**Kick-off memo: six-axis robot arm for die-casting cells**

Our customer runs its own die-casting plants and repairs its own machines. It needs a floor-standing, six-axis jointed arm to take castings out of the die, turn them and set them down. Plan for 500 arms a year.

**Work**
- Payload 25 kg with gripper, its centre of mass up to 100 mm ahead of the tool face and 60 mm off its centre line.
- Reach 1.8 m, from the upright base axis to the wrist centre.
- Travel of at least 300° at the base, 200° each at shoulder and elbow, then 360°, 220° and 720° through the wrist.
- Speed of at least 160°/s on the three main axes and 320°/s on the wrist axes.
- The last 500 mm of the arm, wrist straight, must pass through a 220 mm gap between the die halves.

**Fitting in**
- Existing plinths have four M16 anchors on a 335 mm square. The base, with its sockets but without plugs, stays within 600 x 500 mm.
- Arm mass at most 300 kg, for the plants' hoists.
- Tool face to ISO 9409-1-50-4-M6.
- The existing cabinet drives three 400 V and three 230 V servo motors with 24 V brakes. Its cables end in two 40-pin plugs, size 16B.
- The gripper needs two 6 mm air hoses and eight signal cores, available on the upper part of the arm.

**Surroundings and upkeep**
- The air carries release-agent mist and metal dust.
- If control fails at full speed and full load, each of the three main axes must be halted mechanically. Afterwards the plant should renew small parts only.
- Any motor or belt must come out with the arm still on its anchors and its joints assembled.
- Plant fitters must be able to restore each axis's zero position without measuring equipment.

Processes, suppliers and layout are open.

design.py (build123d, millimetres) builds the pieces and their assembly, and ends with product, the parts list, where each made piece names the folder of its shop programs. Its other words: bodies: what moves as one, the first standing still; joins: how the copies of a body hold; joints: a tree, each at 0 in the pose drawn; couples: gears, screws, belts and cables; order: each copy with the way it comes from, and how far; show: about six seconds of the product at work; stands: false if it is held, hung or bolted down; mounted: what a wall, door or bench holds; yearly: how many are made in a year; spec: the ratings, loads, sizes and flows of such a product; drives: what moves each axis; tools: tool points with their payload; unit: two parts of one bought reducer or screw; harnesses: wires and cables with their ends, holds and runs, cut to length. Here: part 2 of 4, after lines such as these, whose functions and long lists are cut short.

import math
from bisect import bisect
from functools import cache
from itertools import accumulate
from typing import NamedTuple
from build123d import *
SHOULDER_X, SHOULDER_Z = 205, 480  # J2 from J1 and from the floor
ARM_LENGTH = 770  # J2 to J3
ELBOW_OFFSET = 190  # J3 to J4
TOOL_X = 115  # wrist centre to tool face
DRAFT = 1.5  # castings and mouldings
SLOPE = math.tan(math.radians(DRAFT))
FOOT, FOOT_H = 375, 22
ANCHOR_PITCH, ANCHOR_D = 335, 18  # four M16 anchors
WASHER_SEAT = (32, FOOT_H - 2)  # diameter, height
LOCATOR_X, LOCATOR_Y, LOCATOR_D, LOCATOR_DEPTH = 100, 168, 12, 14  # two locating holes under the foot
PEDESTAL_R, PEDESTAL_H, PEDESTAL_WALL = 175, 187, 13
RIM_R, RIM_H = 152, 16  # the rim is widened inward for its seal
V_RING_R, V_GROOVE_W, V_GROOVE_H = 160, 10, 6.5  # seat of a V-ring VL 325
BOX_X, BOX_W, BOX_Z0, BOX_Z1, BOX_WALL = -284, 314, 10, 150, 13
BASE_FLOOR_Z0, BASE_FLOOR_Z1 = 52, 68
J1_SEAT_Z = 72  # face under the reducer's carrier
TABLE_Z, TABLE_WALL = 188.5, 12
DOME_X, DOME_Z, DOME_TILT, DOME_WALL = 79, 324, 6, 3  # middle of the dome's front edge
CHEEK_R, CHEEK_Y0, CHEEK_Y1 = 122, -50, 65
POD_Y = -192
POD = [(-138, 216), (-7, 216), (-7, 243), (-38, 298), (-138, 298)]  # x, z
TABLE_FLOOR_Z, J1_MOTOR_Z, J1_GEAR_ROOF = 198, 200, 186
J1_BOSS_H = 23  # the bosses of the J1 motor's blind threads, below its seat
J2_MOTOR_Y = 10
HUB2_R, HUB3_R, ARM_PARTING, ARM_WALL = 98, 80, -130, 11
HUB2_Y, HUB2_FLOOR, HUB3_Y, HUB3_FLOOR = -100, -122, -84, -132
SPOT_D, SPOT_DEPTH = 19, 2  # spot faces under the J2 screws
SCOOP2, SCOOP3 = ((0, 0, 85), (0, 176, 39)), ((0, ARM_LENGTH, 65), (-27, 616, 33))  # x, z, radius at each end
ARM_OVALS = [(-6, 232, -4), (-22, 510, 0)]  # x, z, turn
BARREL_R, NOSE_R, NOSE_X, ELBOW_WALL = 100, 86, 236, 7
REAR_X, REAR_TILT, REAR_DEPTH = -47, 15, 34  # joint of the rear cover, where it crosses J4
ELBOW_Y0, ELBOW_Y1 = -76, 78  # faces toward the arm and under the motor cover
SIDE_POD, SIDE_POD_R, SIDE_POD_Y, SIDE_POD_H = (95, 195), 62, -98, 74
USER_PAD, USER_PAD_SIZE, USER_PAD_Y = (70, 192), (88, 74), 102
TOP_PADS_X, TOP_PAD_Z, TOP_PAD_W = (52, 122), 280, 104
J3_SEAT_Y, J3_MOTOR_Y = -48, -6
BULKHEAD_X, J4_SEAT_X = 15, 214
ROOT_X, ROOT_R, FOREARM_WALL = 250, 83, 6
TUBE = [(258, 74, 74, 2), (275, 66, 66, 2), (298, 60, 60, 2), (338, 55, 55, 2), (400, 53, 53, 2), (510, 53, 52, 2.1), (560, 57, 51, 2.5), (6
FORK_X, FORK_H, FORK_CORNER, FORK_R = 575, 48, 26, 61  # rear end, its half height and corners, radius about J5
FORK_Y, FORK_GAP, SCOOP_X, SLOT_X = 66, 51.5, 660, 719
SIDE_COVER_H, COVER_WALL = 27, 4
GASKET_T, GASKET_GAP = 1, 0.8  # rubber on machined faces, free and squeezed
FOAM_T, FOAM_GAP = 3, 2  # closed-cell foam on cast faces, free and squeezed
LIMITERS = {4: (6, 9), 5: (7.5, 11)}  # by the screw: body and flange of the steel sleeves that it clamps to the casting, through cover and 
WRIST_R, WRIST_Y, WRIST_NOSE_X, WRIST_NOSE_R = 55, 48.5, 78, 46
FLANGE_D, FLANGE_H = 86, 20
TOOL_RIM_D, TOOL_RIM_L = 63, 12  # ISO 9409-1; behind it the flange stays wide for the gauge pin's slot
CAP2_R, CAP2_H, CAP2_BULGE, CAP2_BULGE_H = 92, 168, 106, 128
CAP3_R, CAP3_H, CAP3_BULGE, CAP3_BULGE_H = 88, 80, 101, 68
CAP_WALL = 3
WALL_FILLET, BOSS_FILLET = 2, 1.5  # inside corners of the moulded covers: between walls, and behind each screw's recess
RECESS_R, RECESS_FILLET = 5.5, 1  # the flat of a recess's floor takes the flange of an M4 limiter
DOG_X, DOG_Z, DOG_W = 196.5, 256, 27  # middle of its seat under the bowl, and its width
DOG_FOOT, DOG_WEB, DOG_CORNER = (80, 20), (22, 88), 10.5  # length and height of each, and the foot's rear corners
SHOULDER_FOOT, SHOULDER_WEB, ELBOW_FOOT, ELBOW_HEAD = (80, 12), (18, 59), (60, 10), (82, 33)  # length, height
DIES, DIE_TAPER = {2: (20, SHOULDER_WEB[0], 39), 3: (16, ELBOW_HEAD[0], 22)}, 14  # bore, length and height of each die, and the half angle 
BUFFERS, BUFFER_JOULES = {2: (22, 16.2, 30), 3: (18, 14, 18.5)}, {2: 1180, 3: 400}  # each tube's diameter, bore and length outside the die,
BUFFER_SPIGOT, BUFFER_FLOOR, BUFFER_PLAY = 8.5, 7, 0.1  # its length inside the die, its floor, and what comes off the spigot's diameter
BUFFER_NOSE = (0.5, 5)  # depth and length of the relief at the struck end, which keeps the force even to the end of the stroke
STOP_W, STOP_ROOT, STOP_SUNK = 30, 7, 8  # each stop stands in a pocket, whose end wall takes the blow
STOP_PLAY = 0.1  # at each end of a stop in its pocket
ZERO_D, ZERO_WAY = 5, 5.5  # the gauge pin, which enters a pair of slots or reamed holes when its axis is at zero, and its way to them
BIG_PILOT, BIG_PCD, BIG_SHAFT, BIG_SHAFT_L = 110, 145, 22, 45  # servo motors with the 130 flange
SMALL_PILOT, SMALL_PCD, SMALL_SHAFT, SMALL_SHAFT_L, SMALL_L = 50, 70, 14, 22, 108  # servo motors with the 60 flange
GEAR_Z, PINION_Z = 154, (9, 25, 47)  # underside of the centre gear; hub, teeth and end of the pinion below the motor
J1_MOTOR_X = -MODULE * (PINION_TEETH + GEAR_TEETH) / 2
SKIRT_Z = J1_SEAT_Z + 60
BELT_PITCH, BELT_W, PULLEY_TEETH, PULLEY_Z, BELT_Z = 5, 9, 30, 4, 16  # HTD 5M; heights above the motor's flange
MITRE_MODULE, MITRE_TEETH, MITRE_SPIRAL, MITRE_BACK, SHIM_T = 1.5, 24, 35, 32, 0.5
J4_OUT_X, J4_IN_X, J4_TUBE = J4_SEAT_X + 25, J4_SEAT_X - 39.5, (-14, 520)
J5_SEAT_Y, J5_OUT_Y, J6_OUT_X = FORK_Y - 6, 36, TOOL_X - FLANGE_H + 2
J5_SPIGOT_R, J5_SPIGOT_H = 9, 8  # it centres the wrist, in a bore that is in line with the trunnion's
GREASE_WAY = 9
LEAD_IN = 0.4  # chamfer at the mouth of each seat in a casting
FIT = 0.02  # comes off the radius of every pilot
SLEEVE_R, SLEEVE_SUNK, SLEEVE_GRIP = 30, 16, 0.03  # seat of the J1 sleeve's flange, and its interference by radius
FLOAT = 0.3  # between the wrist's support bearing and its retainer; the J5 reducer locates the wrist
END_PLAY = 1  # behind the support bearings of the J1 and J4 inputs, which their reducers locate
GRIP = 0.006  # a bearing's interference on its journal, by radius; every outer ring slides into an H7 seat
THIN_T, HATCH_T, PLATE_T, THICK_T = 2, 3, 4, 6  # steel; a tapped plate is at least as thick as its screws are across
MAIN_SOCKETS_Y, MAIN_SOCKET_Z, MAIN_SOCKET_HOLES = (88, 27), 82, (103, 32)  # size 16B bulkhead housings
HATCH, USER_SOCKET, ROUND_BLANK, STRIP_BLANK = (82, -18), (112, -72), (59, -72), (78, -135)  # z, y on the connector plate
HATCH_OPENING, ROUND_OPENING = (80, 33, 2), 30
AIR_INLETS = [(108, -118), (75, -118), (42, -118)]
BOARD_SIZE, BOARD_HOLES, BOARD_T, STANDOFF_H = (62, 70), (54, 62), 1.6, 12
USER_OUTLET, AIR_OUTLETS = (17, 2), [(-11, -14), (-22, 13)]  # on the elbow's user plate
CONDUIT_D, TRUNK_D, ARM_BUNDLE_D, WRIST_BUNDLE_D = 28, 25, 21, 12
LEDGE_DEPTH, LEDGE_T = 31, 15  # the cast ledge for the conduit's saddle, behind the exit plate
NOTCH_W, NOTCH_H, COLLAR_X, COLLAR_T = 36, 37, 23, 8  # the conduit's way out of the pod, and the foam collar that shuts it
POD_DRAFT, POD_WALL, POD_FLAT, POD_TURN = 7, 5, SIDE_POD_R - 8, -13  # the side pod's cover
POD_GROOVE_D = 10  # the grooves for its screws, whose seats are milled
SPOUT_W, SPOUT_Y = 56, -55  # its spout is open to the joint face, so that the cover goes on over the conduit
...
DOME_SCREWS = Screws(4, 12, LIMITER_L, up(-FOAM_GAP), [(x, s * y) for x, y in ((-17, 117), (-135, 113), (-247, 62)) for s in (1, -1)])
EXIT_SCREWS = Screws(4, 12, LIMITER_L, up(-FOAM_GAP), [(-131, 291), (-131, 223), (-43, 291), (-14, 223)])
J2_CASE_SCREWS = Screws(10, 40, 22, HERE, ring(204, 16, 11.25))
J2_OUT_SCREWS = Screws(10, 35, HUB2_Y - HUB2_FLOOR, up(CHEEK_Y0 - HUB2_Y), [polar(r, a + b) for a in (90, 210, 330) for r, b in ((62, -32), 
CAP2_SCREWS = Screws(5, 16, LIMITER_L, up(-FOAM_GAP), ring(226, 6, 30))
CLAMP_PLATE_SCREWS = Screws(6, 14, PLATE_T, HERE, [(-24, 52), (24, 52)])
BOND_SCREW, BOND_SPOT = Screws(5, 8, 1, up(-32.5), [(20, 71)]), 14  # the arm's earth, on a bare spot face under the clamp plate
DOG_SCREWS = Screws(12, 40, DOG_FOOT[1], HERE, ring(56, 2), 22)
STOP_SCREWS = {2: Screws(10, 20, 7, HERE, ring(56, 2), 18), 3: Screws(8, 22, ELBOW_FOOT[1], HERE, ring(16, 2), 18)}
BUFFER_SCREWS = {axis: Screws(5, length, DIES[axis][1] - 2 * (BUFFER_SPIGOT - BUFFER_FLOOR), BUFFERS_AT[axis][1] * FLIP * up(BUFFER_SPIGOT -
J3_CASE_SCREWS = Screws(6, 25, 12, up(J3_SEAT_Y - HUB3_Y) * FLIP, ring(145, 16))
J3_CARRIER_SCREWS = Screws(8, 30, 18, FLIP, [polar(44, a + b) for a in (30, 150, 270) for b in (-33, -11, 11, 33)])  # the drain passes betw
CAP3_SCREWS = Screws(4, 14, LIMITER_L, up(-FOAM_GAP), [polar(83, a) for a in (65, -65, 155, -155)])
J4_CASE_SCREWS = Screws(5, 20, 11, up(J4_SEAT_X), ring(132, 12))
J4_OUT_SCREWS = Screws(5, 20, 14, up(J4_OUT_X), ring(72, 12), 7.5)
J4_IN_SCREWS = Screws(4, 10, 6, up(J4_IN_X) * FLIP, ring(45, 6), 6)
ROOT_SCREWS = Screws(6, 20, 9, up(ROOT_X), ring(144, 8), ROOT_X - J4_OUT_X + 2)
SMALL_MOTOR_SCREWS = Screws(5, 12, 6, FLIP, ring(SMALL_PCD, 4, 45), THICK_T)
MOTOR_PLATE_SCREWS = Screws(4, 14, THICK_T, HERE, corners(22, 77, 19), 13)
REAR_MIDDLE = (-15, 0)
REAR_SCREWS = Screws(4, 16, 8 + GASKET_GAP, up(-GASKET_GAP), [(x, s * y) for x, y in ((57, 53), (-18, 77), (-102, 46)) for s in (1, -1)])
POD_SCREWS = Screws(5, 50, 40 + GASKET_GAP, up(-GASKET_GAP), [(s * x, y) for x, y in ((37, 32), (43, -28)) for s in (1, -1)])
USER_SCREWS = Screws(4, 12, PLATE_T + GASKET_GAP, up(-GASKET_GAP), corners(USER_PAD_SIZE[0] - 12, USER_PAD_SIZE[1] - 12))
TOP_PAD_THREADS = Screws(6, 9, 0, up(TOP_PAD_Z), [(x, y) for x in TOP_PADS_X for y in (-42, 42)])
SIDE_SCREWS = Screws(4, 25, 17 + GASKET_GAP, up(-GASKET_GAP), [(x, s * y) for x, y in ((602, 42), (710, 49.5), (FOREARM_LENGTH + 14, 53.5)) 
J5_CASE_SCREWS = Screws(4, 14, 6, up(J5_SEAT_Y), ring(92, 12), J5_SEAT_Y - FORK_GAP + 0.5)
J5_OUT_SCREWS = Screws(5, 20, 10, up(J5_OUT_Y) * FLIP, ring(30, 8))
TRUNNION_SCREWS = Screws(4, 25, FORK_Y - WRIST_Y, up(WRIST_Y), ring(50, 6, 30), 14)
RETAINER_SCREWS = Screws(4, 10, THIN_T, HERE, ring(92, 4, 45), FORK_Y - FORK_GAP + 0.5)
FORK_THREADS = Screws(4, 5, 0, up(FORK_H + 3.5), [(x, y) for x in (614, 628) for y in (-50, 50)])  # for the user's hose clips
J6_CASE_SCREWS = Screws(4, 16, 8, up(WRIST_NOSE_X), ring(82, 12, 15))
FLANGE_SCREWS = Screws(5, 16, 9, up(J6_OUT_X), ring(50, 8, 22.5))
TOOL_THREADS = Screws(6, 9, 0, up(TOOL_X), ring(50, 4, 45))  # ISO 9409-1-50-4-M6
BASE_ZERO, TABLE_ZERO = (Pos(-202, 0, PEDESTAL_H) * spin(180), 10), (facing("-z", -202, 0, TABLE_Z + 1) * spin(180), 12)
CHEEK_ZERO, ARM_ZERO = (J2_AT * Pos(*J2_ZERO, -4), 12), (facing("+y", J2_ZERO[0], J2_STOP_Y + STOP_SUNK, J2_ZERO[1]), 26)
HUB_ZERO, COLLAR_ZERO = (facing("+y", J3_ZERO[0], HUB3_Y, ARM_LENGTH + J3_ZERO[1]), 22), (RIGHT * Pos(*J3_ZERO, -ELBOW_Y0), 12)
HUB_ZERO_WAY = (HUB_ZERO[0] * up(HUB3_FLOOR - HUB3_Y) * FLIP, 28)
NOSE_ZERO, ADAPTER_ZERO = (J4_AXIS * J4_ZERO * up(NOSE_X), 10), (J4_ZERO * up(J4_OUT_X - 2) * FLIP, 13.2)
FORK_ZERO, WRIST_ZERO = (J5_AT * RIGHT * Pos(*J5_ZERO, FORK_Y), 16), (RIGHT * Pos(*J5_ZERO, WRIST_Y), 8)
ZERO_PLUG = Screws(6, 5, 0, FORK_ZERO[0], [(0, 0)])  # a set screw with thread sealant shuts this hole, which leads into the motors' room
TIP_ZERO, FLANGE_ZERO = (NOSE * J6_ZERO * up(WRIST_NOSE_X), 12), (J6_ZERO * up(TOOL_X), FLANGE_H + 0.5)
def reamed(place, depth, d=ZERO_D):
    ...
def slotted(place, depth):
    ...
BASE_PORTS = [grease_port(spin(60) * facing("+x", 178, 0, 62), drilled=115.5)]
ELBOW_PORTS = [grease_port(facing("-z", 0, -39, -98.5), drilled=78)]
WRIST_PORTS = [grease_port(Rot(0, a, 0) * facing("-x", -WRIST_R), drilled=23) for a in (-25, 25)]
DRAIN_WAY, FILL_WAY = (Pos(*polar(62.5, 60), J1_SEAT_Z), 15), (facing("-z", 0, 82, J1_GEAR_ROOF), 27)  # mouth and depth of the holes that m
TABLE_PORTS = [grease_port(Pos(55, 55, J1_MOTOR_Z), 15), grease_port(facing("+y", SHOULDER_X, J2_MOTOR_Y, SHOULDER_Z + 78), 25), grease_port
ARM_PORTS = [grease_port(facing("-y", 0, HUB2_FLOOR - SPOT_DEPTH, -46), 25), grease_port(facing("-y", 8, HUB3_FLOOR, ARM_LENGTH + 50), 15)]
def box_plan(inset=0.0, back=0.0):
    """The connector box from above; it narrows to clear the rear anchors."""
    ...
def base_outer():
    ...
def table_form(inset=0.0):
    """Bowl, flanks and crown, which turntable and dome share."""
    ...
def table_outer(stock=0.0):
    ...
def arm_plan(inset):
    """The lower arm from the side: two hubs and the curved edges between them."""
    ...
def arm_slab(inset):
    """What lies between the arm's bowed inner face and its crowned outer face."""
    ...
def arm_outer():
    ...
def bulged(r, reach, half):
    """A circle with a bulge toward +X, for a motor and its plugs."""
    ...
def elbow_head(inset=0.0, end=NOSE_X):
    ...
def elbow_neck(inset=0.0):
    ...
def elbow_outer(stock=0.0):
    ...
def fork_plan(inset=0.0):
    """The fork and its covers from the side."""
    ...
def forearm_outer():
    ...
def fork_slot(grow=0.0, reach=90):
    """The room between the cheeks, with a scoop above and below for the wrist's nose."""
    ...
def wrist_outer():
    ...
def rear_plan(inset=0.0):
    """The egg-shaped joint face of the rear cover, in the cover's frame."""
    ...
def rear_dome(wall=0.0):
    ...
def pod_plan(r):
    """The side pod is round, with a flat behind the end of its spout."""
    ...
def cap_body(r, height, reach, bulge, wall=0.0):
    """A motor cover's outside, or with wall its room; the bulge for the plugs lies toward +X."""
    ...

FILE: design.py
# ================================================================ castings: cored rooms, machined seats and holes
class Seat(NamedTuple):
    """A stepped bore about a frame's Z, from its mouth inward: (radius, z of the floor) for each step."""

    frame: Location
    mouth: float
    steps: list


def bored(*seats):
    """Cuts the seats into the part being built, each with a lead-in."""
    for frame, mouth, steps in seats:
        first = steps[0][0]
        profile, z = [(0, mouth + 0.5), (first + LEAD_IN + 0.5, mouth + 0.5)], mouth - LEAD_IN
        for r, floor in steps:
            profile, z = profile + [(r, z), (r, floor)], floor
        add(turned(profile + [(0, z)], frame), mode=CUT)


BASE_SEATS = [Seat(J1_AT, 4, [(80, 0), (SLEEVE_R, -SLEEVE_SUNK), (27, -20)]), Seat(facing("-z"), 0, [(166, -7)])]
TABLE_SEATS = [  # the reducers' seats are milled round and honed to H7, where a larger shop bores them
    Seat(facing("-z"), -SKIRT_Z, [(105, -SKIRT_Z - 14)]),
    Seat(facing("-z", z=J1_GEAR_ROOF), 9, [(39, -END_PLAY), (31, -9), (24, -15)]),
    Seat(J1_MOTOR_AT * FLIP, 0, [(BIG_PILOT / 2, -6), (26, -15)]),
    Seat(J2_AT, 0, [(91, -36)]),
    Seat(J2_MOTOR_AT * FLIP, CHEEK_Y1 - J2_MOTOR_Y, [(104, 0), (BIG_PILOT / 2, -6), (24, -25)]),
]
ARM_SEATS = [Seat(facing("+y", y=HUB2_Y), 3, [(80, 0)]), Seat(facing("+y", 0, HUB3_Y, ARM_LENGTH), 0, [(64, -34)])]
ELBOW_SEATS = [
    Seat(J3_AT, J3_SEAT_Y - ELBOW_Y0, [(81, 3), (56, 0)]),
    Seat(J3_MOTOR_AT * FLIP, 0, [(BIG_PILOT / 2, -24), (24, -43)]),
    Seat(J4_AXIS, NOSE_X, [(75, J4_SEAT_X), (57.5, J4_SEAT_X - 23)]),
    Seat(facing("-x", BULKHEAD_X, 0, ELBOW_OFFSET), 0, [(21, -7 - END_PLAY)]),
]
FOREARM_SEATS = [
    Seat(facing("-x", ROOT_X), 0, [(45, -15)]),
    Seat(J5_AT * LEFT, FORK_Y, [(50.3, J5_SEAT_Y), (42, FORK_GAP - 1)]),
    Seat(J5_AT * RIGHT, FORK_Y, [(39, FORK_GAP - 1)]),  # without a shoulder, so that it is bored through the reducer's seat
]
WRIST_SEATS = [
    Seat(LEFT, WRIST_Y, [(43, J5_OUT_Y + 2), (28.5, J5_OUT_Y)]),
    Seat(RIGHT, WRIST_Y, [(20, WRIST_Y - 14), (19.6, 10 - J5_OUT_Y), (J5_SPIGOT_R, -1 - J5_OUT_Y)]),
    Seat(NOSE, WRIST_NOSE_X, [(35, 55), (21, 20)]),
]


@cache
def base_room():
    """The rooms above and below the pedestal's floor, and the box that joins them."""
    r = PEDESTAL_R - PEDESTAL_WALL
    with BuildPart() as room:
        add(turned([(0, J1_SEAT_Z + 4), (90, J1_SEAT_Z + 4), (96, BASE_FLOOR_Z1), (r, BASE_FLOOR_Z1), (r, PEDESTAL_H - 2 * RIM_H), (RIM_R, PEDESTAL_H - RIM_H), (RIM_R, PEDESTAL_H + 1), (0, PEDESTAL_H + 1)], radii=[(3, 12), (4, 12)]))
        add(turned([(0, -1), (150, -1), (150, 22), (r, 32), (r, BASE_FLOOR_Z0), (0, BASE_FLOOR_Z0)], radii=[(4, 10)]))
        with BuildPart():
            add(prism(box_plan(BOX_WALL + 3, 1), BOX_Z0, BOX_Z1))
            add(block(BOX_Z0 + BOX_WALL, BOX_Z1 - BOX_WALL, -142, 142, 110, 300, 10, facing("-x")), mode=Mode.INTERSECT)
            add(rod(r - 22, BASE_FLOOR_Z0 - 1, BASE_FLOOR_Z1 + 1), mode=CUT)
        add(block(85, 170, -11, 11, 60, 73, at=spin(60)), mode=CUT)  # rib over the grease way
        add(block(-34, 34, -10, 10, 0, -19, 5, TRUNK_CLAMP_AT, -5), mode=CUT)
    return room.part


BASE_THREADS = [PANEL_SCREWS.on(PANEL_AT), PAN_SCREWS.on(PAN_AT), SADDLE_SCREWS.on(TRUNK_CLAMP_AT), GUIDE_SCREWS.on(GUIDE_AT), EYE_THREADS, *BASE_PORTS]
ANCHORS = [Pos(*p) for p in corners(ANCHOR_PITCH, ANCHOR_PITCH)]
LOCATORS = [facing("-z", LOCATOR_X, s * LOCATOR_Y) for s in (1, -1)]


def make_base():
    with BuildPart() as base:
        add(base_outer())
        add(base_room(), mode=CUT)
        bored(*BASE_SEATS)
        holes(ANCHORS, ANCHOR_D, -1, FOOT_H + 1)
        holes(ANCHORS + [Pos(*p) for p in EYE_THREADS.points], *WASHER_SEAT, FOOT_H + 3)
        add(tube(2 * (V_RING_R + V_GROOVE_W), 2 * V_RING_R, PEDESTAL_H - V_GROOVE_H, PEDESTAL_H), mode=CUT)
        for at in LOCATORS:
            reamed(at, LOCATOR_DEPTH, LOCATOR_D)
        slotted(*BASE_ZERO)
        cleared(J1_CARRIER_SCREWS.on(J1_AT))
        tapped(*BASE_THREADS)
        holes(DRAIN_WAY[:1], GREASE_WAY, -DRAIN_WAY[1], 1)
    return base.part


def dome_opening():
    side = [(-10, 108), (-135, 103), (-199, 86), (-239, 55), (-254, 20)]
    return outline(side + [(x, -y) for x, y in side[::-1]], 14)


def pod_opening():
    return outline([(-130, 224), (-15, 224), (-15, 242), (-50, 290), (-130, 290)], 13)


@cache
def table_room():
    """The room under the dome with its ways to the pod and the J2 motor."""
    shoulder = facing("+y", SHOULDER_X, 0, SHOULDER_Z)
    with BuildPart() as room:
        add(table_form(TABLE_WALL))
        split(bisect_by=Plane.XY.offset(TABLE_FLOOR_Z))
        add(block(-300, 10, -200, 200, -15, 150, at=DOME_AT), mode=CUT)  # deck and its front wall
        add(rod(136, -200, 200, shoulder), mode=CUT)
        add(prism(dome_opening(), -20, 1, DOME_AT))
        add(prism(pod_opening(), 70, 1 - POD_Y, RIGHT))
        add(block(-52, 36, 85, 160, J2_MOTOR_Y + 2, 48, 14, shoulder))
        add(block(-67, 67, -67, 67, J1_MOTOR_Z, 190, 18, Pos(J1_MOTOR_X, 0), -5), mode=CUT)  # pads
        add(rod(42, 190, J1_MOTOR_Z, taper=0.1), mode=CUT)
        add(rod(12, -10, 0, TABLE_PORTS[0].frame, 0.1), mode=CUT)
        add(block(-12, 12, 69, 190, 190, 224, 6), mode=CUT)  # rib round the grease way
        add(block(-52, 52, -45, 26, -DOG_SCREWS.through, 66, 10, DOG_AT, -5), mode=CUT)  # behind the seat of the J1 dog
        add(block(-9, 40, -55, 55, -LEDGE_DEPTH, -LEDGE_DEPTH - LEDGE_T, at=EXIT_AT * NOTCH_AT), mode=CUT)
        for at in POSTS_AT:
            add(block(-12, 22, -20, 20, 0, -10, 6, at, -5), mode=CUT)
    return room.part


def j1_motor_threads(inner):
    """The inner pair lies over the grease, and is blind."""
    s = J1_MOTOR_SCREWS.on(J1_MOTOR_AT)
    return s._replace(points=[p for p, at in zip(s.points, s.places) if (at.position.X > J1_MOTOR_X) == inner], through=0 if inner else s.through)


def gear_chamber():
    with BuildPart() as room:
        add(turned([(0, SKIRT_Z - 1), (99, SKIRT_Z - 1), (97, J1_GEAR_ROOF), (54, J1_GEAR_ROOF), (48, J1_GEAR_ROOF - 9), (0, J1_GEAR_ROOF - 9)], radii=[(2, 8)]))
        add(rod(27.5, GEAR_Z - 5, J1_GEAR_ROOF + 1, Pos(J1_MOTOR_X, 0)))
        add([rod(9.5, -J1_BOSS_H, 0, at) for at in j1_motor_threads(True).places], mode=CUT)
    return room.part


def table_skirt(stock=0.0):
    return turned([(0, SKIRT_Z - stock), (128, SKIRT_Z - stock), (128, TABLE_Z - 6), (135, TABLE_Z + 1), (0, TABLE_Z + 1)])


TABLE_THREADS = [J1_CASE_SCREWS.on(J1_AT), j1_motor_threads(True), j1_motor_threads(False), *[POST_SCREWS.on(at) for at in POSTS_AT], DOG_SCREWS.on(DOG_AT), SADDLE_SCREWS.on(POD_CLAMP_AT), DOME_SCREWS.on(DOME_AT), EXIT_SCREWS.on(EXIT_AT), J2_CASE_SCREWS.on(J2_AT), BIG_MOTOR_SCREWS.on(J2_MOTOR_AT), CAP2_SCREWS.on(CAP2_AT), *TABLE_PORTS]


def conduit_notch():
    return block(16, 45, -NOTCH_W / 2, NOTCH_W / 2, -NOTCH_H, 1, at=EXIT_AT * NOTCH_AT)


def dog_pocket(play=FIT):
    """Open to the front."""
    return outline(corners(DOG_FOOT[0] + 2 * play, 2 * (DOG_W + play), 0, -DOG_W / 2), DOG_CORNER + play)


def make_turntable():
    with BuildPart() as table:
        add(table_outer())
        add(table_skirt())
        add([table_room(), gear_chamber(), conduit_notch(), prism(dog_pocket(), 0, DOG_WEB[1], DOG_AT)], mode=CUT)
        bored(*TABLE_SEATS)
        tapped(*TABLE_THREADS)
        holes(FILL_WAY[:1], GREASE_WAY, -FILL_WAY[1], 1)
        slotted(*TABLE_ZERO)
        reamed(*CHEEK_ZERO)
    return table.part


def arm_oval(x, z, turn, grow=0.0):
    with BuildSketch() as sketch:
        with Locations((x, z)):
            SlotOverall(80 + 2 * grow, 46 + 2 * grow, rotation=90 - turn)
    return sketch.sketch


@cache
def arm_room():
    """The scoop at each hub, the cable tunnel between them, and its two windows."""
    floor = [(HUB2_FLOOR - SPOT_DEPTH, -120), (HUB2_FLOOR - SPOT_DEPTH, 110), (-132, 215), (-139, 380), (-137, 530), (HUB3_FLOOR, 600), (HUB3_FLOOR, 880), (-60, 880), (-60, -120)]
    with BuildPart() as room:
        with BuildPart():
            add(prism(arm_plan(ARM_WALL + 1), 110, 230, RIGHT))
            add(block(-110, 110, 150, 640, 100, 240, 70, RIGHT * Pos(-12, 0)), mode=Mode.INTERSECT)
            add(arm_slab(ARM_WALL), mode=Mode.INTERSECT)
        for scoop in (SCOOP2, SCOOP3):
            add(prism(teardrop(*scoop, -0.5), 110, 250, RIGHT, -DRAFT))
        add(prism(outline(floor), -130, 130, Location(Plane.YZ)), mode=CUT)
        add(turned([(0, -5), (42, -5), (39, 7), (0, 7)], facing("-y", 0, HUB3_FLOOR, ARM_LENGTH), [(2, 3)]), mode=CUT)
        add([rod(9, -45, 0, place, 0.05) for at in CLAMP_PLATES_AT for place in CLAMP_PLATE_SCREWS.on(at).places], mode=CUT)
        for place in ARM_OVALS:
            add(prism(arm_oval(*place), 145, 90, RIGHT, DRAFT))
    return room.part


ARM_BOND = BOND_SCREW.on(CLAMP_PLATES_AT[0])
ARM_THREADS = [J3_CASE_SCREWS.on(J3_CASE_AT), *[STOP_SCREWS[axis].on(at) for axis, at in STOPS_AT.items()], *[CLAMP_PLATE_SCREWS.on(at) for at in CLAMP_PLATES_AT], *[CLIP_SCREWS.on(at) for at in CLIPS_AT], ARM_BOND, *ARM_PORTS]


def stop_pocket(axis):
    length, width = STOP_POCKETS[axis]
    return outline(corners(length + 2 * STOP_PLAY, width), 4.5)


def arm_casting():
    with BuildPart() as arm:
        add(arm_outer())
        add(arm_room(), mode=CUT)
        fillet(arm.edges(Select.NEW), 3)
    return arm.part


def make_lower_arm():
    with BuildPart() as arm:
        add(arm_casting())
        bored(*ARM_SEATS)
        cleared(J2_OUT_SCREWS.on(J2_OUT_AT))
        holes(J2_OUT_SCREWS.on(J2_OUT_AT * up(J2_OUT_SCREWS.grip)).places, SPOT_D, 0, SPOT_DEPTH + 1)
        add([prism(stop_pocket(axis), 0, STOP_SUNK + 1, at) for axis, at in STOPS_AT.items()], mode=CUT)
        holes(ARM_BOND.places, BOND_SPOT, 0, 4)
        tapped(*ARM_THREADS)
        reamed(*ARM_ZERO)
        reamed(*HUB_ZERO)
        holes(HUB_ZERO_WAY[:1], ZERO_WAY, -HUB_ZERO_WAY[1], 1)
    return arm.part


def motor_well():
    """The opening for the J3 motor and its plugs."""
    with BuildSketch() as plan:
        RectangleRounded(136, 136, 26)
        add(outline([(0, -33), (92, -33), (92, 33), (0, 33)], 10))
    return plan.sketch


def pod_mouth():
    with BuildSketch() as plan:
        Circle(SIDE_POD_R - 8)
        split(bisect_by=Plane((0, POD_SILL, 0), z_dir=(0, 1, 0)))
        add(ears(POD_SCREWS.points, 7, (0, 0)), mode=CUT)
    return plan.sketch


def user_opening():
    return outline(corners(USER_PAD_SIZE[0] - 14, USER_PAD_SIZE[1] - 14), 16)

@cache
def elbow_room():
    """The housing's room: a bulkhead carries the J4 motor, and a tunnel shields the J4 shaft."""
    with BuildPart() as room:
        add(elbow_head(ELBOW_WALL, J4_SEAT_X - 22))
        add(block(-200, 200, -200, 200, 1, 150, at=REAR_AT), mode=CUT)
        with BuildPart():
            add(elbow_neck(ELBOW_WALL))
            split(bisect_by=Plane.YZ.offset(J4_SEAT_X - 26), keep=Keep.BOTTOM)
        add(rod(96, 30, 100, RIGHT), mode=CUT)  # wall behind the J3 reducer
        add(block(-69, 69, -69, 69, -J3_MOTOR_Y, 32, 20, RIGHT), mode=CUT)  # seat of the J3 motor
        with BuildPart(mode=CUT):
            add(block(108, 300, -100, 100, -BULKHEAD_X - 12, -BULKHEAD_X - 2, at=facing("-x")))
            add(block(112, 234, -45, 45, -BULKHEAD_X - 3, -BULKHEAD_X, 8, facing("-x")))
            add(block(-40, 33, -33, 33, -20, 5, 5, J4_MOTOR_AT), mode=CUT)
            holes([facing("-x", BULKHEAD_X, y, 216) for y in (-58, 58)], 24, -20, 5)
            add(rod(25, BULKHEAD_X + 5, J4_IN_X - 14, J4_AXIS))
            add(rod(18.5, 0, J4_IN_X, J4_AXIS), mode=CUT)
        add(prism(ears(REAR_SCREWS.points, 7, REAR_MIDDLE), -20, 5, REAR_AT), mode=CUT)
        add(prism(motor_well(), J3_MOTOR_Y - ELBOW_Y1 + 1, 1, CAP3_FACE))
        add(prism(pod_mouth(), -50, 1, POD_FACE))
        add(prism(user_opening(), -45, 1, USER_FACE))
    return room.part


ELBOW_THREADS = [BIG_MOTOR_SCREWS.on(J3_MOTOR_AT), CAP3_SCREWS.on(CAP3_AT), J4_CASE_SCREWS.on(J4_AXIS), MOTOR_PLATE_SCREWS.on(J4_MOTOR_AT), TAB_SCREWS.on(TAB_AT), REAR_SCREWS.on(REAR_AT * up(GASKET_GAP)), POD_SCREWS.on(POD_AT), BRACKET_SCREWS.on(POD_FACE), USER_SCREWS.on(USER_AT), TOP_PAD_THREADS, *ELBOW_PORTS]
STUDS_AT = [facing("-x", BULKHEAD_X, y, z) for y, z in STUD_HOLES]


def make_elbow_housing():
    with BuildPart() as elbow:
        add(elbow_outer())
        add(elbow_room(), mode=CUT)
        split(bisect_by=Plane.XY.offset(TOP_PAD_Z), keep=Keep.BOTTOM)
        bored(*ELBOW_SEATS)
        cleared(J3_CARRIER_SCREWS.on(J3_AT))
        holes(STUDS_AT, STUD_D, -14, 1)
        tapped(*ELBOW_THREADS)
        reamed(*COLLAR_ZERO)
        slotted(*NOSE_ZERO)
    return elbow.part


def fork_window():
    return outline([(FORK_X + 7, -33), (SLOT_X - 4, -33), (SLOT_X - 4, 33), (FORK_X + 7, 33)], 7)


@cache
def forearm_room():
    """The tube's bore and the motor room in the fork's root, with a window to each side."""
    w = FOREARM_WALL
    with BuildPart() as room:
        add(body([(max(x, ROOT_X + 14), w - min(h, 62), min(h, 62) - w, w - min(y, 61), min(y, 61) - w, n, n, 0) for x, y, h, n in TUBE], 20, 0, Plane.XZ))
        with BuildPart():
            add(prism(fork_plan(w - 1), 10 - FORK_Y, FORK_Y - 10, RIGHT))
            split(bisect_by=Plane.YZ.offset(SLOT_X - 4.5), keep=Keep.BOTTOM)
            add(fork_slot(w - 1), mode=CUT)
            for side in (LEFT, RIGHT):
                add(prism(ears(SIDE_SCREWS.points[:2], 5.5), FORK_Y - 17, FORK_Y, side), mode=CUT)
            add([block(-8, 8, -7, 7, -12.5, 0, 3, at) for at in FORK_THREADS.places], mode=CUT)
        for side in (LEFT, RIGHT):
            add(prism(fork_window(), FORK_Y - 11.5, FORK_Y + 1, side))
    return room.part


REAR_PAIR, FRONT_PAIR = MOTOR_PLATE_SCREWS.points[1:3], MOTOR_PLATE_SCREWS.points[::3]
WALL_THREADS = MOTOR_PLATE_SCREWS._replace(length=16, through=0)  # for the motor plates, tapped right through into the motors' room
CHEEK_THREADS = MOTOR_PLATE_SCREWS._replace(points=FRONT_PAIR, through=0).on(J6_MOTOR_AT)  # the foremost pair lies beside the open slot, and stays blind
FOREARM_THREADS = [*[SIDE_SCREWS.on(side * up(FORK_Y + GASKET_GAP)) for side in (LEFT, RIGHT)], WALL_THREADS.on(J5_MOTOR_AT), WALL_THREADS._replace(points=REAR_PAIR).on(J6_MOTOR_AT), J5_CASE_SCREWS.on(J5_AT * LEFT), RETAINER_SCREWS.on(J5_AT * RIGHT * up(FORK_Y))]
ROOT_DOWEL, DOWEL_D = Pos(*polar(72, 22.5), ROOT_X), 6
HEAD_RELIEFS, RELIEF_D = [J6_MOTOR_AT * Pos(x, y, -13.5) for x, y in SMALL_MOTOR_SCREWS.points if x > 0], 12  # under the heads of the J6 motor's front screws


def root_pockets():
    return prism(ears(ROOT_SCREWS.points, 6, (0, 0)), ROOT_X + ROOT_SCREWS.grip, ROOT_X + 30, NOSE, -DRAFT)


def make_forearm():
    with BuildPart() as forearm:
        add(forearm_outer())
        add(fork_slot(), mode=CUT)
        add(forearm_room(), mode=CUT)
        bored(*FOREARM_SEATS)
        add(root_pockets(), mode=CUT)
        cleared(ROOT_SCREWS.on(NOSE))
        reamed(NOSE * ROOT_DOWEL * FLIP, 7, DOWEL_D)
        reamed(*FORK_ZERO)
        holes(HEAD_RELIEFS, RELIEF_D, 0, 4)
        tapped(*FOREARM_THREADS, CHEEK_THREADS, FORK_THREADS, ZERO_PLUG)
    return forearm.part


def wrist_room():
    """The mitre gears' grease chamber."""
    return turned([(0, -23), (34, -23), (34, WRIST_Y - 13), (0, WRIST_Y - 13)], RIGHT, [(1, 6), (2, 5)])


J5_DOWELS = [spin(112.5 + a) * Pos(22, 0, J5_OUT_Y) for a in (0, 180)]  # they share the peak torque with the screws, whose friction alone would slip
J5_DOWEL_DEPTH, J5_DOWEL_PLAY = 8, 0.3
WRIST_THREADS = [TRUNNION_SCREWS.on(RIGHT), J6_CASE_SCREWS.on(NOSE)]


def make_wrist_body():
    with BuildPart() as wrist:
        add(wrist_outer())
        add(wrist_room(), mode=CUT)
        bored(*WRIST_SEATS)
        cleared(J5_OUT_SCREWS.on(LEFT))
        holes([LEFT * at for at in J5_DOWELS], DOWEL_D, -J5_DOWEL_DEPTH, 1)
        reamed(*WRIST_ZERO)
        reamed(*TIP_ZERO)
        tapped(*WRIST_THREADS, *WRIST_PORTS)
    return wrist.part


# ================================================================ covers, each standing on its joint face
def rear_cover_outer():
    with BuildPart() as cover:
        add(rear_dome())
        add(prism(ears(REAR_SCREWS.points, 4.5, REAR_MIDDLE), REAR_SCREWS.grip - GASKET_GAP, REAR_DEPTH, taper=-3), mode=CUT)
    return cover.part


def rear_cover_room():
    with BuildPart() as room:
        add(rear_dome(COVER_WALL))
        add(prism(ears(REAR_SCREWS.points, 7.5, REAR_MIDDLE), -2, 30, taper=-3), mode=CUT)
    return room.part


def make_rear_cover():
    with BuildPart() as cover:
        add(rear_cover_outer())
        add(rear_cover_room(), mode=CUT)
        cleared(REAR_SCREWS)
    return cover.part


def spout_plan(wall=0.0):
    """The spout's outside, or with wall its room, which runs out at the end."""
    x, y = SPOUT_W / 2 - wall, SPOUT_Y - 3 * wall
    return outline([(-x, y), (x, y), (x, 0), (-x, 0)], 4.5 + wall)


def pod_cover_outer(stock=0.0):
    with BuildPart() as cover:
        add(cup(pod_plan(SIDE_POD_R), 0, SIDE_POD_H, POD_DRAFT, 8))
        add(cup(spout_plan(), 0, SIDE_POD_H, DRAFT, 2))
        add(prism(ears(POD_SCREWS.points, POD_GROOVE_D / 2, (0, 0)), POD_SCREWS.grip - GASKET_GAP + stock, SIDE_POD_H, taper=-DRAFT), mode=CUT)
    return cover.part


def pod_cover_room():
    with BuildPart() as room:
        add(cup(pod_plan(SIDE_POD_R - POD_WALL), 0, SIDE_POD_H - COVER_WALL, POD_DRAFT, 4))
        add(cup(spout_plan(POD_WALL), 0, SIDE_POD_H - COVER_WALL, DRAFT, 4))
        add(prism(ears(POD_SCREWS.points, 7, (0, 0)), -1, SIDE_POD_H, taper=-2), mode=CUT)
    return room.part


def make_pod_cover():
    with BuildPart() as cover:
        add(pod_cover_outer())
        add(pod_cover_room(), mode=CUT)
        cleared(POD_SCREWS)
    return cover.part


def side_cover_outer():
    return cup(fork_plan(), 0, SIDE_COVER_H, 3, 11)


def side_cover_room():
    with BuildPart() as room:
        add(cup(fork_plan(COVER_WALL), 0, SIDE_COVER_H - COVER_WALL, 3, 7))
        add(prism(ears(SIDE_SCREWS.points, 5), -1, SIDE_COVER_H, taper=-6), mode=CUT)
    return room.part


def make_side_cover():
    with BuildPart() as cover:
        add(side_cover_outer())
        add(side_cover_room(), mode=CUT)
        add(prism(ears(SIDE_SCREWS.points, 4), SIDE_SCREWS.grip - GASKET_GAP, SIDE_COVER_H), mode=CUT)
        cleared(SIDE_SCREWS)
    return cover.part


def limiter_holes(s):
    holes(s.places, LIMITERS[s.m][0], 0, s.grip)


def screw_recesses(plan, floor, top, draft, inside):
    """Cuts the screws' recesses into the cover being built and rounds their floors; inside, it cuts their backs out of the room and rounds their roots."""
    add(prism(plan, floor, top, taper=-draft), mode=CUT)
    if inside:
        fillet(edges(Select.NEW).filter_by_position(Axis.Z, 0.1, top), BOSS_FILLET)
    else:
        fillet((edges(Select.LAST) - edges(Select.NEW)).filter_by_position(Axis.Z, floor - 0.01, floor + 0.01), RECESS_FILLET)


def dome_body(wall=0.0):
    """The dome's outside with its screw recesses, or with wall its room."""
    with BuildPart() as dome:
        add(DOME_AT.inverse() * table_form(wall))
        add(block(-300, -1 - wall, -200, 200, -wall, 150, taper=1.1), mode=Mode.INTERSECT)
        if wall:
            fillet(dome.faces().sort_by(Axis.X)[-1].edges().filter_by_position(Axis.Z, 0, 100), WALL_FILLET)  # behind the front wall
        screw_recesses(ears(DOME_SCREWS.points, RECESS_R + wall, (-90, 0), 24), -5 if wall else DOME_WALL, 90, 2, inside=wall > 0)
    return dome.part


def make_dome():
    with BuildPart() as dome:
        add(dome_body())
        add(dome_body(DOME_WALL), mode=CUT)
        limiter_holes(DOME_SCREWS)
    return dome.part


def shoulder_cap_outer():
    with BuildPart() as cap:
        add(cap_body(CAP2_R, CAP2_H, CAP2_BULGE, CAP2_BULGE_H))
        blend(turned([(0, 0), (CHEEK_R, 0), (CHEEK_R - 0.2, 9), (CHEEK_R - 1.8, 9), (CHEEK_R - 2, CAP_WALL), (0, CAP_WALL)], radii=[(4, 1)]), 1.5)  # flange with its lip
        add([block(CAP2_R - 2, CHEEK_R - 1, -0.9, 0.9, 1, 8, at=spin(a), taper=DRAFT) for a in range(60, 360, 60)])  # ribs
    return cap.part


def shoulder_cap_room():
    return cap_body(CAP2_R, CAP2_H, CAP2_BULGE, CAP2_BULGE_H, CAP_WALL)


def make_shoulder_cap():
    with BuildPart() as cap:
        add(shoulder_cap_outer())
        add(shoulder_cap_room(), mode=CUT)
        limiter_holes(CAP2_SCREWS)
    return cap.part


def elbow_cap_body(wall=0.0):
    with BuildPart() as cap:
        add(cap_body(CAP3_R, CAP3_H, CAP3_BULGE, CAP3_BULGE_H, wall))
        screw_recesses(ears(CAP3_SCREWS.points, RECESS_R + wall, (0, 0)), -1 if wall else CAP_WALL, CAP3_H + 1, DRAFT, inside=wall > 0)  # grooves for the driver
    return cap.part


def make_elbow_cap():
    with BuildPart() as cap:
        add(elbow_cap_body())
        add(elbow_cap_body(CAP_WALL), mode=CUT)
        limiter_holes(CAP3_SCREWS)
    return cap.part


# ================================================================ turned and milled pieces; profiles are (radius, z)
SLEEVE = [(20, -SLEEVE_SUNK), (SLEEVE_R - 0.5, -SLEEVE_SUNK), (SLEEVE_R + SLEEVE_GRIP, 1 - SLEEVE_SUNK), (SLEEVE_R + SLEEVE_GRIP, -0.1), (22.5, -0.1), (22.5, 128), (21.7, 131), (20, 131), (19.5, 130.5), (19.5, 0.5 - SLEEVE_SUNK)]
GUIDE_H, GUIDE_MOUTH = 15, 52
GUIDE = [(24, 0), (51, 0), (51, 12.5), (78, 12.5), (78, 13.5), (74, GUIDE_H), (57, GUIDE_H), (24, 3)]  # it covers the J1 reducer's screws, and leads the harness into the sleeve
J4_SHAFT = [(12, -11), (14.5, -11), (15 - FIT, -10.5), (15 - FIT, BULKHEAD_X - 1), (15 + GRIP, BULKHEAD_X), (15 + GRIP, BULKHEAD_X + 7), (16.5, BULKHEAD_X + 7), (16.5, J4_IN_X - 6), (30, J4_IN_X - 6), (30, J4_IN_X + 3), (27, J4_IN_X + 3), (27, J4_IN_X), (12, J4_IN_X)]
J4_SPACER = (33.4, 30.1)  # between bearing and pulley
J4_KEY = (3, 16, 15, 2)  # a low key, for the thin wall: width, length, shaft's radius, middle; the motor's peak puts 16 MPa on it
J4_GROOVE = (28.6, -8.6, 1.6)  # DIN 471 for a shaft of 30: diameter, start, width
J4_TUBE_D, J4_TUBE_WALL = 21, 1
ADAPTER = [(48.5, J4_OUT_X - 2), (83.5, J4_OUT_X - 2), (84, J4_OUT_X - 1.5), (84, ROOT_X - 0.5), (83.5, ROOT_X), (45 - FIT, ROOT_X), (45 - FIT, ROOT_X + 2.5), (44.5, ROOT_X + 3), (16, ROOT_X + 3), (16, ROOT_X + 27), (J4_TUBE_D / 2 + 0.05, ROOT_X + 27), (J4_TUBE_D / 2 + 0.05, J4_OUT_X + 2), (25, J4_OUT_X + 2), (25, J4_OUT_X), (48.5, J4_OUT_X)]  # its long hub keeps the tube clear of the spinning shaft
TRUNNION = [(14, 40), (19.5, 40), (20 - FIT, 40.5), (20 - FIT, WRIST_Y), (33, WRIST_Y), (33, FORK_Y - 10 - FLOAT), (30 + GRIP, FORK_Y - 10 - FLOAT), (30 + GRIP, FORK_Y - 0.5), (29.5, FORK_Y), (14, FORK_Y), (14, FORK_Y - 7), (12.5, FORK_Y - 7), (12.5, 47), (14, 47)]
TRUNNION_GROOVE = (36.8, 43, 2.8)  # for its O-ring: diameter, start, width
BEVEL_SHAFT = [(0, 14), (4.5, 14), (4.99, 14.5), (4.99, MITRE_BACK + SHIM_T), (9, MITRE_BACK + SHIM_T), (9, 40), (7.5 + GRIP, 40), (7.5 + GRIP, FORK_Y + PULLEY_Z), (6.99, FORK_Y + PULLEY_Z), (6.99, FORK_Y + 21.5), (6.5, FORK_Y + 22), (0, FORK_Y + 22)]
CIRCLIP_GROOVE = (14.3, FORK_Y, 1.1)  # DIN 471 for a shaft of 15: diameter, start, width
BEVEL_KEYS = [(3, 10, 5, 25), (5, 12, 7, FORK_Y + 11)]  # DIN 6885 A: width, length, shaft's radius, middle
TOOL_FLANGE = [(30, TOOL_X - FLANGE_H), (FLANGE_D / 2 - 1, TOOL_X - FLANGE_H), (FLANGE_D / 2, TOOL_X - FLANGE_H + 1), (FLANGE_D / 2, TOOL_X - TOOL_RIM_L - 1), (FLANGE_D / 2 - 1, TOOL_X - TOOL_RIM_L), (TOOL_RIM_D / 2 - FIT, TOOL_X - TOOL_RIM_L), (TOOL_RIM_D / 2 - FIT, TOOL_X - 0.5), (TOOL_RIM_D / 2 - 0.5, TOOL_X), (16.25, TOOL_X), (15.75, TOOL_X - 0.5), (15.75, TOOL_X - 6), (10, TOOL_X - 6), (10, J6_OUT_X), (30, J6_OUT_X)]
TOOL_PIN = (25, 0, 6, 7)  # ISO 9409-1: x, y, diameter, depth


def key_at(width, length, r, z):
    """Where a parallel key lies in its shaft: three fifths of it are sunk."""
    return facing("+x", r - 0.6 * width, 0, z)


def parallel_key(width, length):
    with BuildPart() as key:
        with BuildSketch():
            SlotOverall(length, width)
        extrude(amount=width)
    return key.part


def keyway_depth(width):
    return 0.4 * width + 0.3


def keyway(width, r, z0, z1):
    return block(0, r + keyway_depth(width), -width / 2, width / 2, z0, z1)


def groove(d, z, width):
    return tube(d + 6, d, z, z + width)


def make_j1_sleeve():
    return turned(SLEEVE)


def make_cable_guide():
    with BuildPart() as guide:
        with BuildSketch(Plane.XZ):
            with BuildLine():
                Polyline(GUIDE[-1], *GUIDE[:-1])
                RadiusArc(*GUIDE[-2:], -GUIDE_MOUTH)
            make_face()
        revolve(axis=Axis.Z)
        cleared(GUIDE_SCREWS, GUIDE_H)
    return guide.part


def make_j4_shaft():
    with BuildPart() as shaft:
        add(turned(J4_SHAFT))
        add([key_at(*J4_KEY) * parallel_key(*J4_KEY[:2]), groove(*J4_GROOVE)], mode=CUT)
        cleared(J4_IN_SCREWS)
    return shaft.part


def make_j4_adapter():
    with BuildPart() as adapter:
        add(turned(ADAPTER))
        cleared(J4_OUT_SCREWS)
        tapped(ROOT_SCREWS)
        holes([ROOT_DOWEL], DOWEL_D, -14, 1)
        slotted(*ADAPTER_ZERO)
    return adapter.part


def tube(outer, inner, z0, z1):
    return turned([(inner / 2, z0), (outer / 2, z0), (outer / 2, z1), (inner / 2, z1)])


def make_j4_spacer():
    return tube(*J4_SPACER, 0, PULLEY_Z)


def make_j4_tube():
    return tube(J4_TUBE_D, J4_TUBE_D - 2 * J4_TUBE_WALL, *J4_TUBE)


def make_trunnion():
    with BuildPart() as trunnion:
        add(turned(TRUNNION))
        add(groove(*TRUNNION_GROOVE), mode=CUT)
        cleared(TRUNNION_SCREWS)
    return trunnion.part


def make_bevel_shaft():
    with BuildPart() as shaft:
        add(turned(BEVEL_SHAFT))
        add(groove(*CIRCLIP_GROOVE), mode=CUT)
        add([key_at(*key) * parallel_key(*key[:2]) for key in BEVEL_KEYS], mode=CUT)
    return shaft.part


def make_tool_flange():
    x, y, d, depth = TOOL_PIN
    with BuildPart() as flange:
        add(turned(TOOL_FLANGE))
        cleared(FLANGE_SCREWS, 10)
        tapped(TOOL_THREADS)
        reamed(Pos(x, y, TOOL_X), depth, d)
        slotted(*FLANGE_ZERO)
    return flange.part


def tee(foot, web):
    """A stop from the side: a web that stands on a foot."""
    half = [(foot[0] / 2, 0), (foot[0] / 2, foot[1]), (web[0] / 2, foot[1]), (web[0] / 2, web[1])]
    with BuildSketch() as side:
        Polygon(*half, *[(-x, z) for x, z in half[::-1]], align=None)
        fillet(side.vertices().group_by(Axis.Y)[1].sort_by(Axis.X)[1:3], STOP_ROOT)
        fillet(side.vertices().group_by(Axis.Y)[-1], 3)
    return side.sketch


def make_stop_dog():
    with BuildPart() as dog:
        add(prism(tee(DOG_FOOT, DOG_WEB), -DOG_W / 2, DOG_W / 2, RIGHT))
        add(prism(dog_pocket(0), 0, DOG_WEB[1]), mode=Mode.INTERSECT)
        cleared(DOG_SCREWS)
    return dog.part


def taper_depth(axis, d):
    """How far below its mouth a die has narrowed to this diameter."""
    return (BUFFERS[axis][0] - d) / 2 / math.tan(math.radians(DIE_TAPER))


def die_bore(axis):
    """The reamed bore through a stop, with a taper at each end that seats a buffer."""
    mouth, (bore, length, _) = BUFFERS[axis][0], DIES[axis]
    taper = taper_depth(axis, bore)
    return turned([(0, -length), (mouth / 2, -length), (bore / 2, taper - length), (bore / 2, -taper), (mouth / 2, 0), (0, 0)], BUFFERS_AT[axis][0])


def make_shoulder_stop():
    with BuildPart() as stop:
        add(prism(tee(SHOULDER_FOOT, SHOULDER_WEB), -STOP_W / 2, STOP_W / 2, RIGHT))
        cleared(STOP_SCREWS[2], SHOULDER_FOOT[1])
        add(die_bore(2), mode=CUT)
    return stop.part


def elbow_stop_plan(length):
    return outline(corners(length, STOP_W), 2)


def make_elbow_stop():
    with BuildPart() as stop:
        add(prism(elbow_stop_plan(ELBOW_FOOT[0]), 0, ELBOW_FOOT[1]))
        add(prism(elbow_stop_plan(ELBOW_HEAD[0]), ELBOW_FOOT[1], ELBOW_HEAD[1]))
        cleared(STOP_SCREWS[3], ELBOW_HEAD[1])
        add(die_bore(3), mode=CUT)
    return stop.part


def buffer_outside(axis):
    """(radius, z) from the spigot's end to the nose; the origin is the die's mouth."""
    d, _, length = BUFFERS[axis]
    spigot = DIES[axis][0] - BUFFER_PLAY
    return [(spigot / 2 - LEAD_IN, -BUFFER_SPIGOT), (spigot / 2, LEAD_IN - BUFFER_SPIGOT), (spigot / 2, -taper_depth(axis, spigot)), (d / 2, 0), (d / 2, length - BUFFER_NOSE[1]), (d / 2 - BUFFER_NOSE[0], length)]


def buffer(axis):
    _, bore, length = BUFFERS[axis]
    with BuildPart() as tube:
        add(turned([(0, -BUFFER_SPIGOT), *buffer_outside(axis), (0, length)]))
        holes([HERE], bore, BUFFER_FLOOR - BUFFER_SPIGOT, length)
        holes([HERE], CLEARANCE[BUFFER_SCREWS[axis].m], -BUFFER_SPIGOT, length)
    return tube.part


def make_shoulder_buffer():
    return buffer(2)


def make_elbow_buffer():
    return buffer(3)


# ================================================================ sheet pieces: each blank, then the piece
def pierce(points, d):
    """Cuts round holes into the sketch being built."""
    with Locations(*points):
        Circle(d / 2, mode=CUT)


def plate(blank, thickness, *threads):
    with BuildPart() as part:
        add(prism(blank, 0, thickness))
        tapped(*threads)
    return part.part


def panel_outline():
    return outline(corners(BOX_Z1 - BOX_Z0 - 1, BOX_W - 2, (BOX_Z0 + BOX_Z1) / 2), 5)


def connector_plate_blank():
    with BuildSketch() as blank:
        add(panel_outline())
        with Locations(*[(MAIN_SOCKET_Z, y) for y in MAIN_SOCKETS_Y]):
            RectangleRounded(86, 35, 2, mode=CUT)  # cut-out of a size 16B housing
        with Locations(HATCH):
            RectangleRounded(*HATCH_OPENING, mode=CUT)
        pierce([USER_SOCKET], 20.5)
        pierce([ROUND_BLANK], ROUND_OPENING)
        pierce(AIR_INLETS, 12.5)
        pierce(PANEL_SCREWS.points + EARTH_STUD.points, CLEARANCE[5])
        pierce(corners(*BOARD_HOLES, *ROUND_BLANK), CLEARANCE[3])
    return blank.sketch


BLANKS_AT = [Pos(*HATCH, PLATE_T + GASKET_GAP), Pos(*ROUND_BLANK, PLATE_T + GASKET_GAP), Pos(*STRIP_BLANK, PLATE_T)]
PANEL_THREADS = [SOCKET_SCREWS, *[s.on(at) for s, at in zip((HATCH_SCREWS, ROUND_SCREWS, STRIP_SCREWS), BLANKS_AT)]]


def make_connector_plate():
    return plate(connector_plate_blank(), PLATE_T, *PANEL_THREADS)


def panel_gasket_blank():
    with BuildSketch() as blank:
        add(panel_outline())
        add(outline(corners(BOX_Z1 - BOX_Z0 - 2 * BOX_WALL, 284, (BOX_Z0 + BOX_Z1) / 2), 10), mode=CUT)
        pierce(PANEL_SCREWS.points, CLEARANCE[5])
    return blank.sketch


def make_panel_gasket():
    return plate(panel_gasket_blank(), GASKET_T)


def battery_hatch_blank():
    with BuildSketch() as blank:
        RectangleRounded(97, 40, 4)
        pierce(HATCH_SCREWS.points, CLEARANCE[3])
    return blank.sketch


def make_battery_hatch():
    return plate(battery_hatch_blank(), HATCH_T, HOLDER_SCREWS)


def round_cover_blank():
    with BuildSketch() as blank:
        Circle(26)
        pierce(ROUND_SCREWS.points, CLEARANCE[3])
    return blank.sketch


def make_round_cover():
    return plate(round_cover_blank(), THIN_T)


def strip_cover_blank():
    with BuildSketch() as blank:
        RectangleRounded(76, 13, 3)
        pierce(STRIP_SCREWS.points, CLEARANCE[3])
    return blank.sketch


def make_strip_cover():
    return plate(strip_cover_blank(), THIN_T)


def base_pan_blank():
    with BuildSketch() as blank:
        Circle(165)
        pierce(PAN_SCREWS.points, CLEARANCE[4])
        pierce([(0, -140)], 3)  # drain, away from the harness's loop
    return blank.sketch


def make_base_pan():
    return plate(base_pan_blank(), THIN_T)


def exit_plate_blank():
    with BuildSketch() as blank:
        add(outline(POD, 5))
        pierce(EXIT_SCREWS.points, LIMITERS[EXIT_SCREWS.m][0])
        pierce(POD_STUDS.on(NOTCH_AT * spin(-90)).places, CLEARANCE[POD_STUDS.m])
    return blank.sketch


def make_exit_plate():
    return plate(exit_plate_blank(), HATCH_T)

def clamp_plate_blank():
    with BuildSketch() as blank:
        add(outline([(-34, 0), (34, 0), (34, 52), (25, 98), (-25, 98), (-34, 52)], 4))
        pierce(CLAMP_PLATE_SCREWS.points, CLEARANCE[6])
        pierce(BOND_SCREW.points, 10)  # the earth screw and its key pass here
    return blank.sketch


CLAMP_PLATE_THREADS = [CONDUIT_SCREWS.on(CONDUIT_CLAMP_AT), BUNDLE_SCREWS.on(BUNDLE_CLAMP_AT)]


def make_clamp_plate():
    return plate(clamp_plate_blank(), PLATE_T, *CLAMP_PLATE_THREADS)


def user_plate_blank():
    with BuildSketch() as blank:
        RectangleRounded(*USER_PAD_SIZE, 6)
        pierce([USER_OUTLET], 20.5)
        pierce(AIR_OUTLETS, 12.5)
        pierce(USER_SCREWS.points, CLEARANCE[4])
    return blank.sketch


def make_user_plate():
    return plate(user_plate_blank(), PLATE_T)


def motor_plate_blank():
    """Its slots let the motor slide to tension the belt."""
    with BuildSketch() as blank:
        side = [(-30, 30), (-4, 30), (0, 43.5), (38, 43.5), (38, 33), (33, 28)]
        add(outline([(x, -y) for x, y in side] + side[::-1], 3))
        Circle(SMALL_PILOT / 2 + 0.3, mode=CUT)
        with Locations((29, 0)):  # lets the key reach the pulley's set screw
            Rectangle(12, 7, mode=CUT)
        with Locations(*MOTOR_PLATE_SCREWS.points):
            SlotOverall(8.5, CLEARANCE[4], mode=CUT)
    return blank.sketch


def make_motor_plate():
    return plate(motor_plate_blank(), THICK_T, SMALL_MOTOR_SCREWS)


def retainer_blank():
    """A narrow ring, whose ears lie between the side cover's bosses."""
    with BuildSketch() as blank:
        Circle(42)
        with Locations(*[outward(point, (0, 0)) * Pos(-4, 0) for point in RETAINER_SCREWS.points]):
            SlotCenterToCenter(8, 9)
        fillet([v for v in blank.vertices() if v.center().length < 43 and abs(v.Y) > 1], 2)
        Circle(36.5, mode=CUT)
        pierce(RETAINER_SCREWS.points, CLEARANCE[4])
    return blank.sketch


def make_retainer():
    return plate(retainer_blank(), THIN_T)


FOAM_HOLES = {m: body + 0.5 for m, (body, _) in LIMITERS.items()}


def gasket_blank(outer, inner, screws, sizes=CLEARANCE):
    with BuildSketch() as blank:
        add(outer)
        add(inner, mode=CUT)
        pierce(screws.points, sizes[screws.m])
    return blank.sketch


def side_gasket_blank():
    return gasket_blank(fork_plan(), fork_plan(COVER_WALL) - ears(SIDE_SCREWS.points, 5), SIDE_SCREWS)


def make_side_gasket():
    return plate(side_gasket_blank(), GASKET_T)


def rear_gasket_blank():
    return gasket_blank(rear_plan(), rear_plan(6) - ears(REAR_SCREWS.points, 7, REAR_MIDDLE), REAR_SCREWS)


def make_rear_gasket():
    return plate(rear_gasket_blank(), GASKET_T)


def pod_gasket_blank():
    return gasket_blank(pod_plan(SIDE_POD_R) + spout_plan(), pod_plan(SIDE_POD_R - POD_WALL) + spout_plan(POD_WALL) - ears(POD_SCREWS.points, 7, (0, 0)), POD_SCREWS)


def make_pod_gasket():
    return plate(pod_gasket_blank(), GASKET_T)


def user_gasket_blank():
    return gasket_blank(outline(corners(*USER_PAD_SIZE), 6), user_opening(), USER_SCREWS)


def make_user_gasket():
    return plate(user_gasket_blank(), GASKET_T)


def hatch_gasket_blank():
    with BuildSketch() as blank:
        add(battery_hatch_blank())
        RectangleRounded(*HATCH_OPENING, mode=CUT)
    return blank.sketch


def make_hatch_gasket():
    return plate(hatch_gasket_blank(), GASKET_T)


def round_gasket_blank():
    with BuildSketch() as blank:
        add(round_cover_blank())
        Circle(ROUND_OPENING / 2, mode=CUT)
    return blank.sketch


def make_round_gasket():
    return plate(round_gasket_blank(), GASKET_T)


def dome_gasket_blank():
    return gasket_blank(-dome_body().faces().sort_by(Axis.Z)[0], dome_opening(), DOME_SCREWS, FOAM_HOLES)


def make_dome_gasket():
    return plate(dome_gasket_blank(), FOAM_T)


def shoulder_gasket_blank():
    with BuildSketch() as blank:
        Circle(CHEEK_R - 2)
        Circle(TABLE_SEATS[-1].steps[0][0], mode=CUT)
        pierce(CAP2_SCREWS.points, FOAM_HOLES[CAP2_SCREWS.m])
    return blank.sketch


def make_shoulder_gasket():
    return plate(shoulder_gasket_blank(), FOAM_T)


def elbow_gasket_blank():
    return gasket_blank(bulged(CAP3_R + 2, CAP3_BULGE + 1, 43), motor_well(), CAP3_SCREWS, FOAM_HOLES)


def make_elbow_gasket():
    return plate(elbow_gasket_blank(), FOAM_T)


def exit_gasket_blank():
    return gasket_blank(outline(POD, 5), pod_opening() + NOTCH_AT * outline(corners(40, NOTCH_W, COLLAR_X)), EXIT_SCREWS, FOAM_HOLES)


def make_exit_gasket():
    return plate(exit_gasket_blank(), FOAM_T)


def collar_blank(shape, height):
    """A foam collar is a little larger than the opening that it shuts, and is slit down to the conduit."""
    with BuildSketch() as blank:
        add(shape)
        with Locations((0, height)):
            Circle(CONDUIT_D / 2, mode=CUT)
            Rectangle(0.5, CONDUIT_D, align=(Align.CENTER, Align.MIN), mode=CUT)
    return blank.sketch


def exit_collar_blank():
    return collar_blank(outline(corners(NOTCH_W + 2, NOTCH_H + 1, 0, (NOTCH_H + 1) / 2), 0.5), NOTCH_H - LEDGE_DEPTH + CONDUIT_D / 2)


def make_exit_collar():
    return plate(exit_collar_blank(), COLLAR_T)


def entry_collar_blank():
    x, z = SPOUT_W / 2 - POD_WALL + 0.5, SIDE_POD_H - COVER_WALL + GASKET_GAP + 0.5
    return collar_blank(outline([(-x, 0), (x, 0), (x - SLOPE * z, z), (SLOPE * z - x, z)], 3), BRACKET_H + CONDUIT_D / 2)


def make_entry_collar():
    return plate(entry_collar_blank(), COLLAR_T)


# Bent strips: the middle line (x, z), thickness and width; the inner radius is one thickness
CABLE_POST = ([(-10, PLATE_T / 2), (20, PLATE_T / 2), (20, POST_H - PLATE_T / 2), (62, POST_H - PLATE_T / 2)], PLATE_T, 34)
TIE_TAB = ([(-14, PLATE_T / 2), (26, PLATE_T / 2), (26, 36)], PLATE_T, 18)
ENTRY_BRACKET = ([(POD_SILL - 18, PLATE_T / 2), (POD_SILL + 4, PLATE_T / 2), (POD_SILL + 4, BRACKET_H - PLATE_T / 2), (ENTRY_Y + 8, BRACKET_H - PLATE_T / 2)], PLATE_T, 59)
BRACKET_AT = spin(90)  # on the pod's face
BRACKET_HOLES, BRACKET_THREADS = (s.on(BRACKET_AT.inverse()) for s in (BRACKET_SCREWS, CONDUIT_SCREWS.on(ENTRY_CLAMP_AT)))
POST_TIE, TAB_TIE = 44, 22  # middle of the notches for the cable tie
POST_NOTCH, TAB_NOTCH = (10, 14), (6, 5)  # their length, and twice their depth
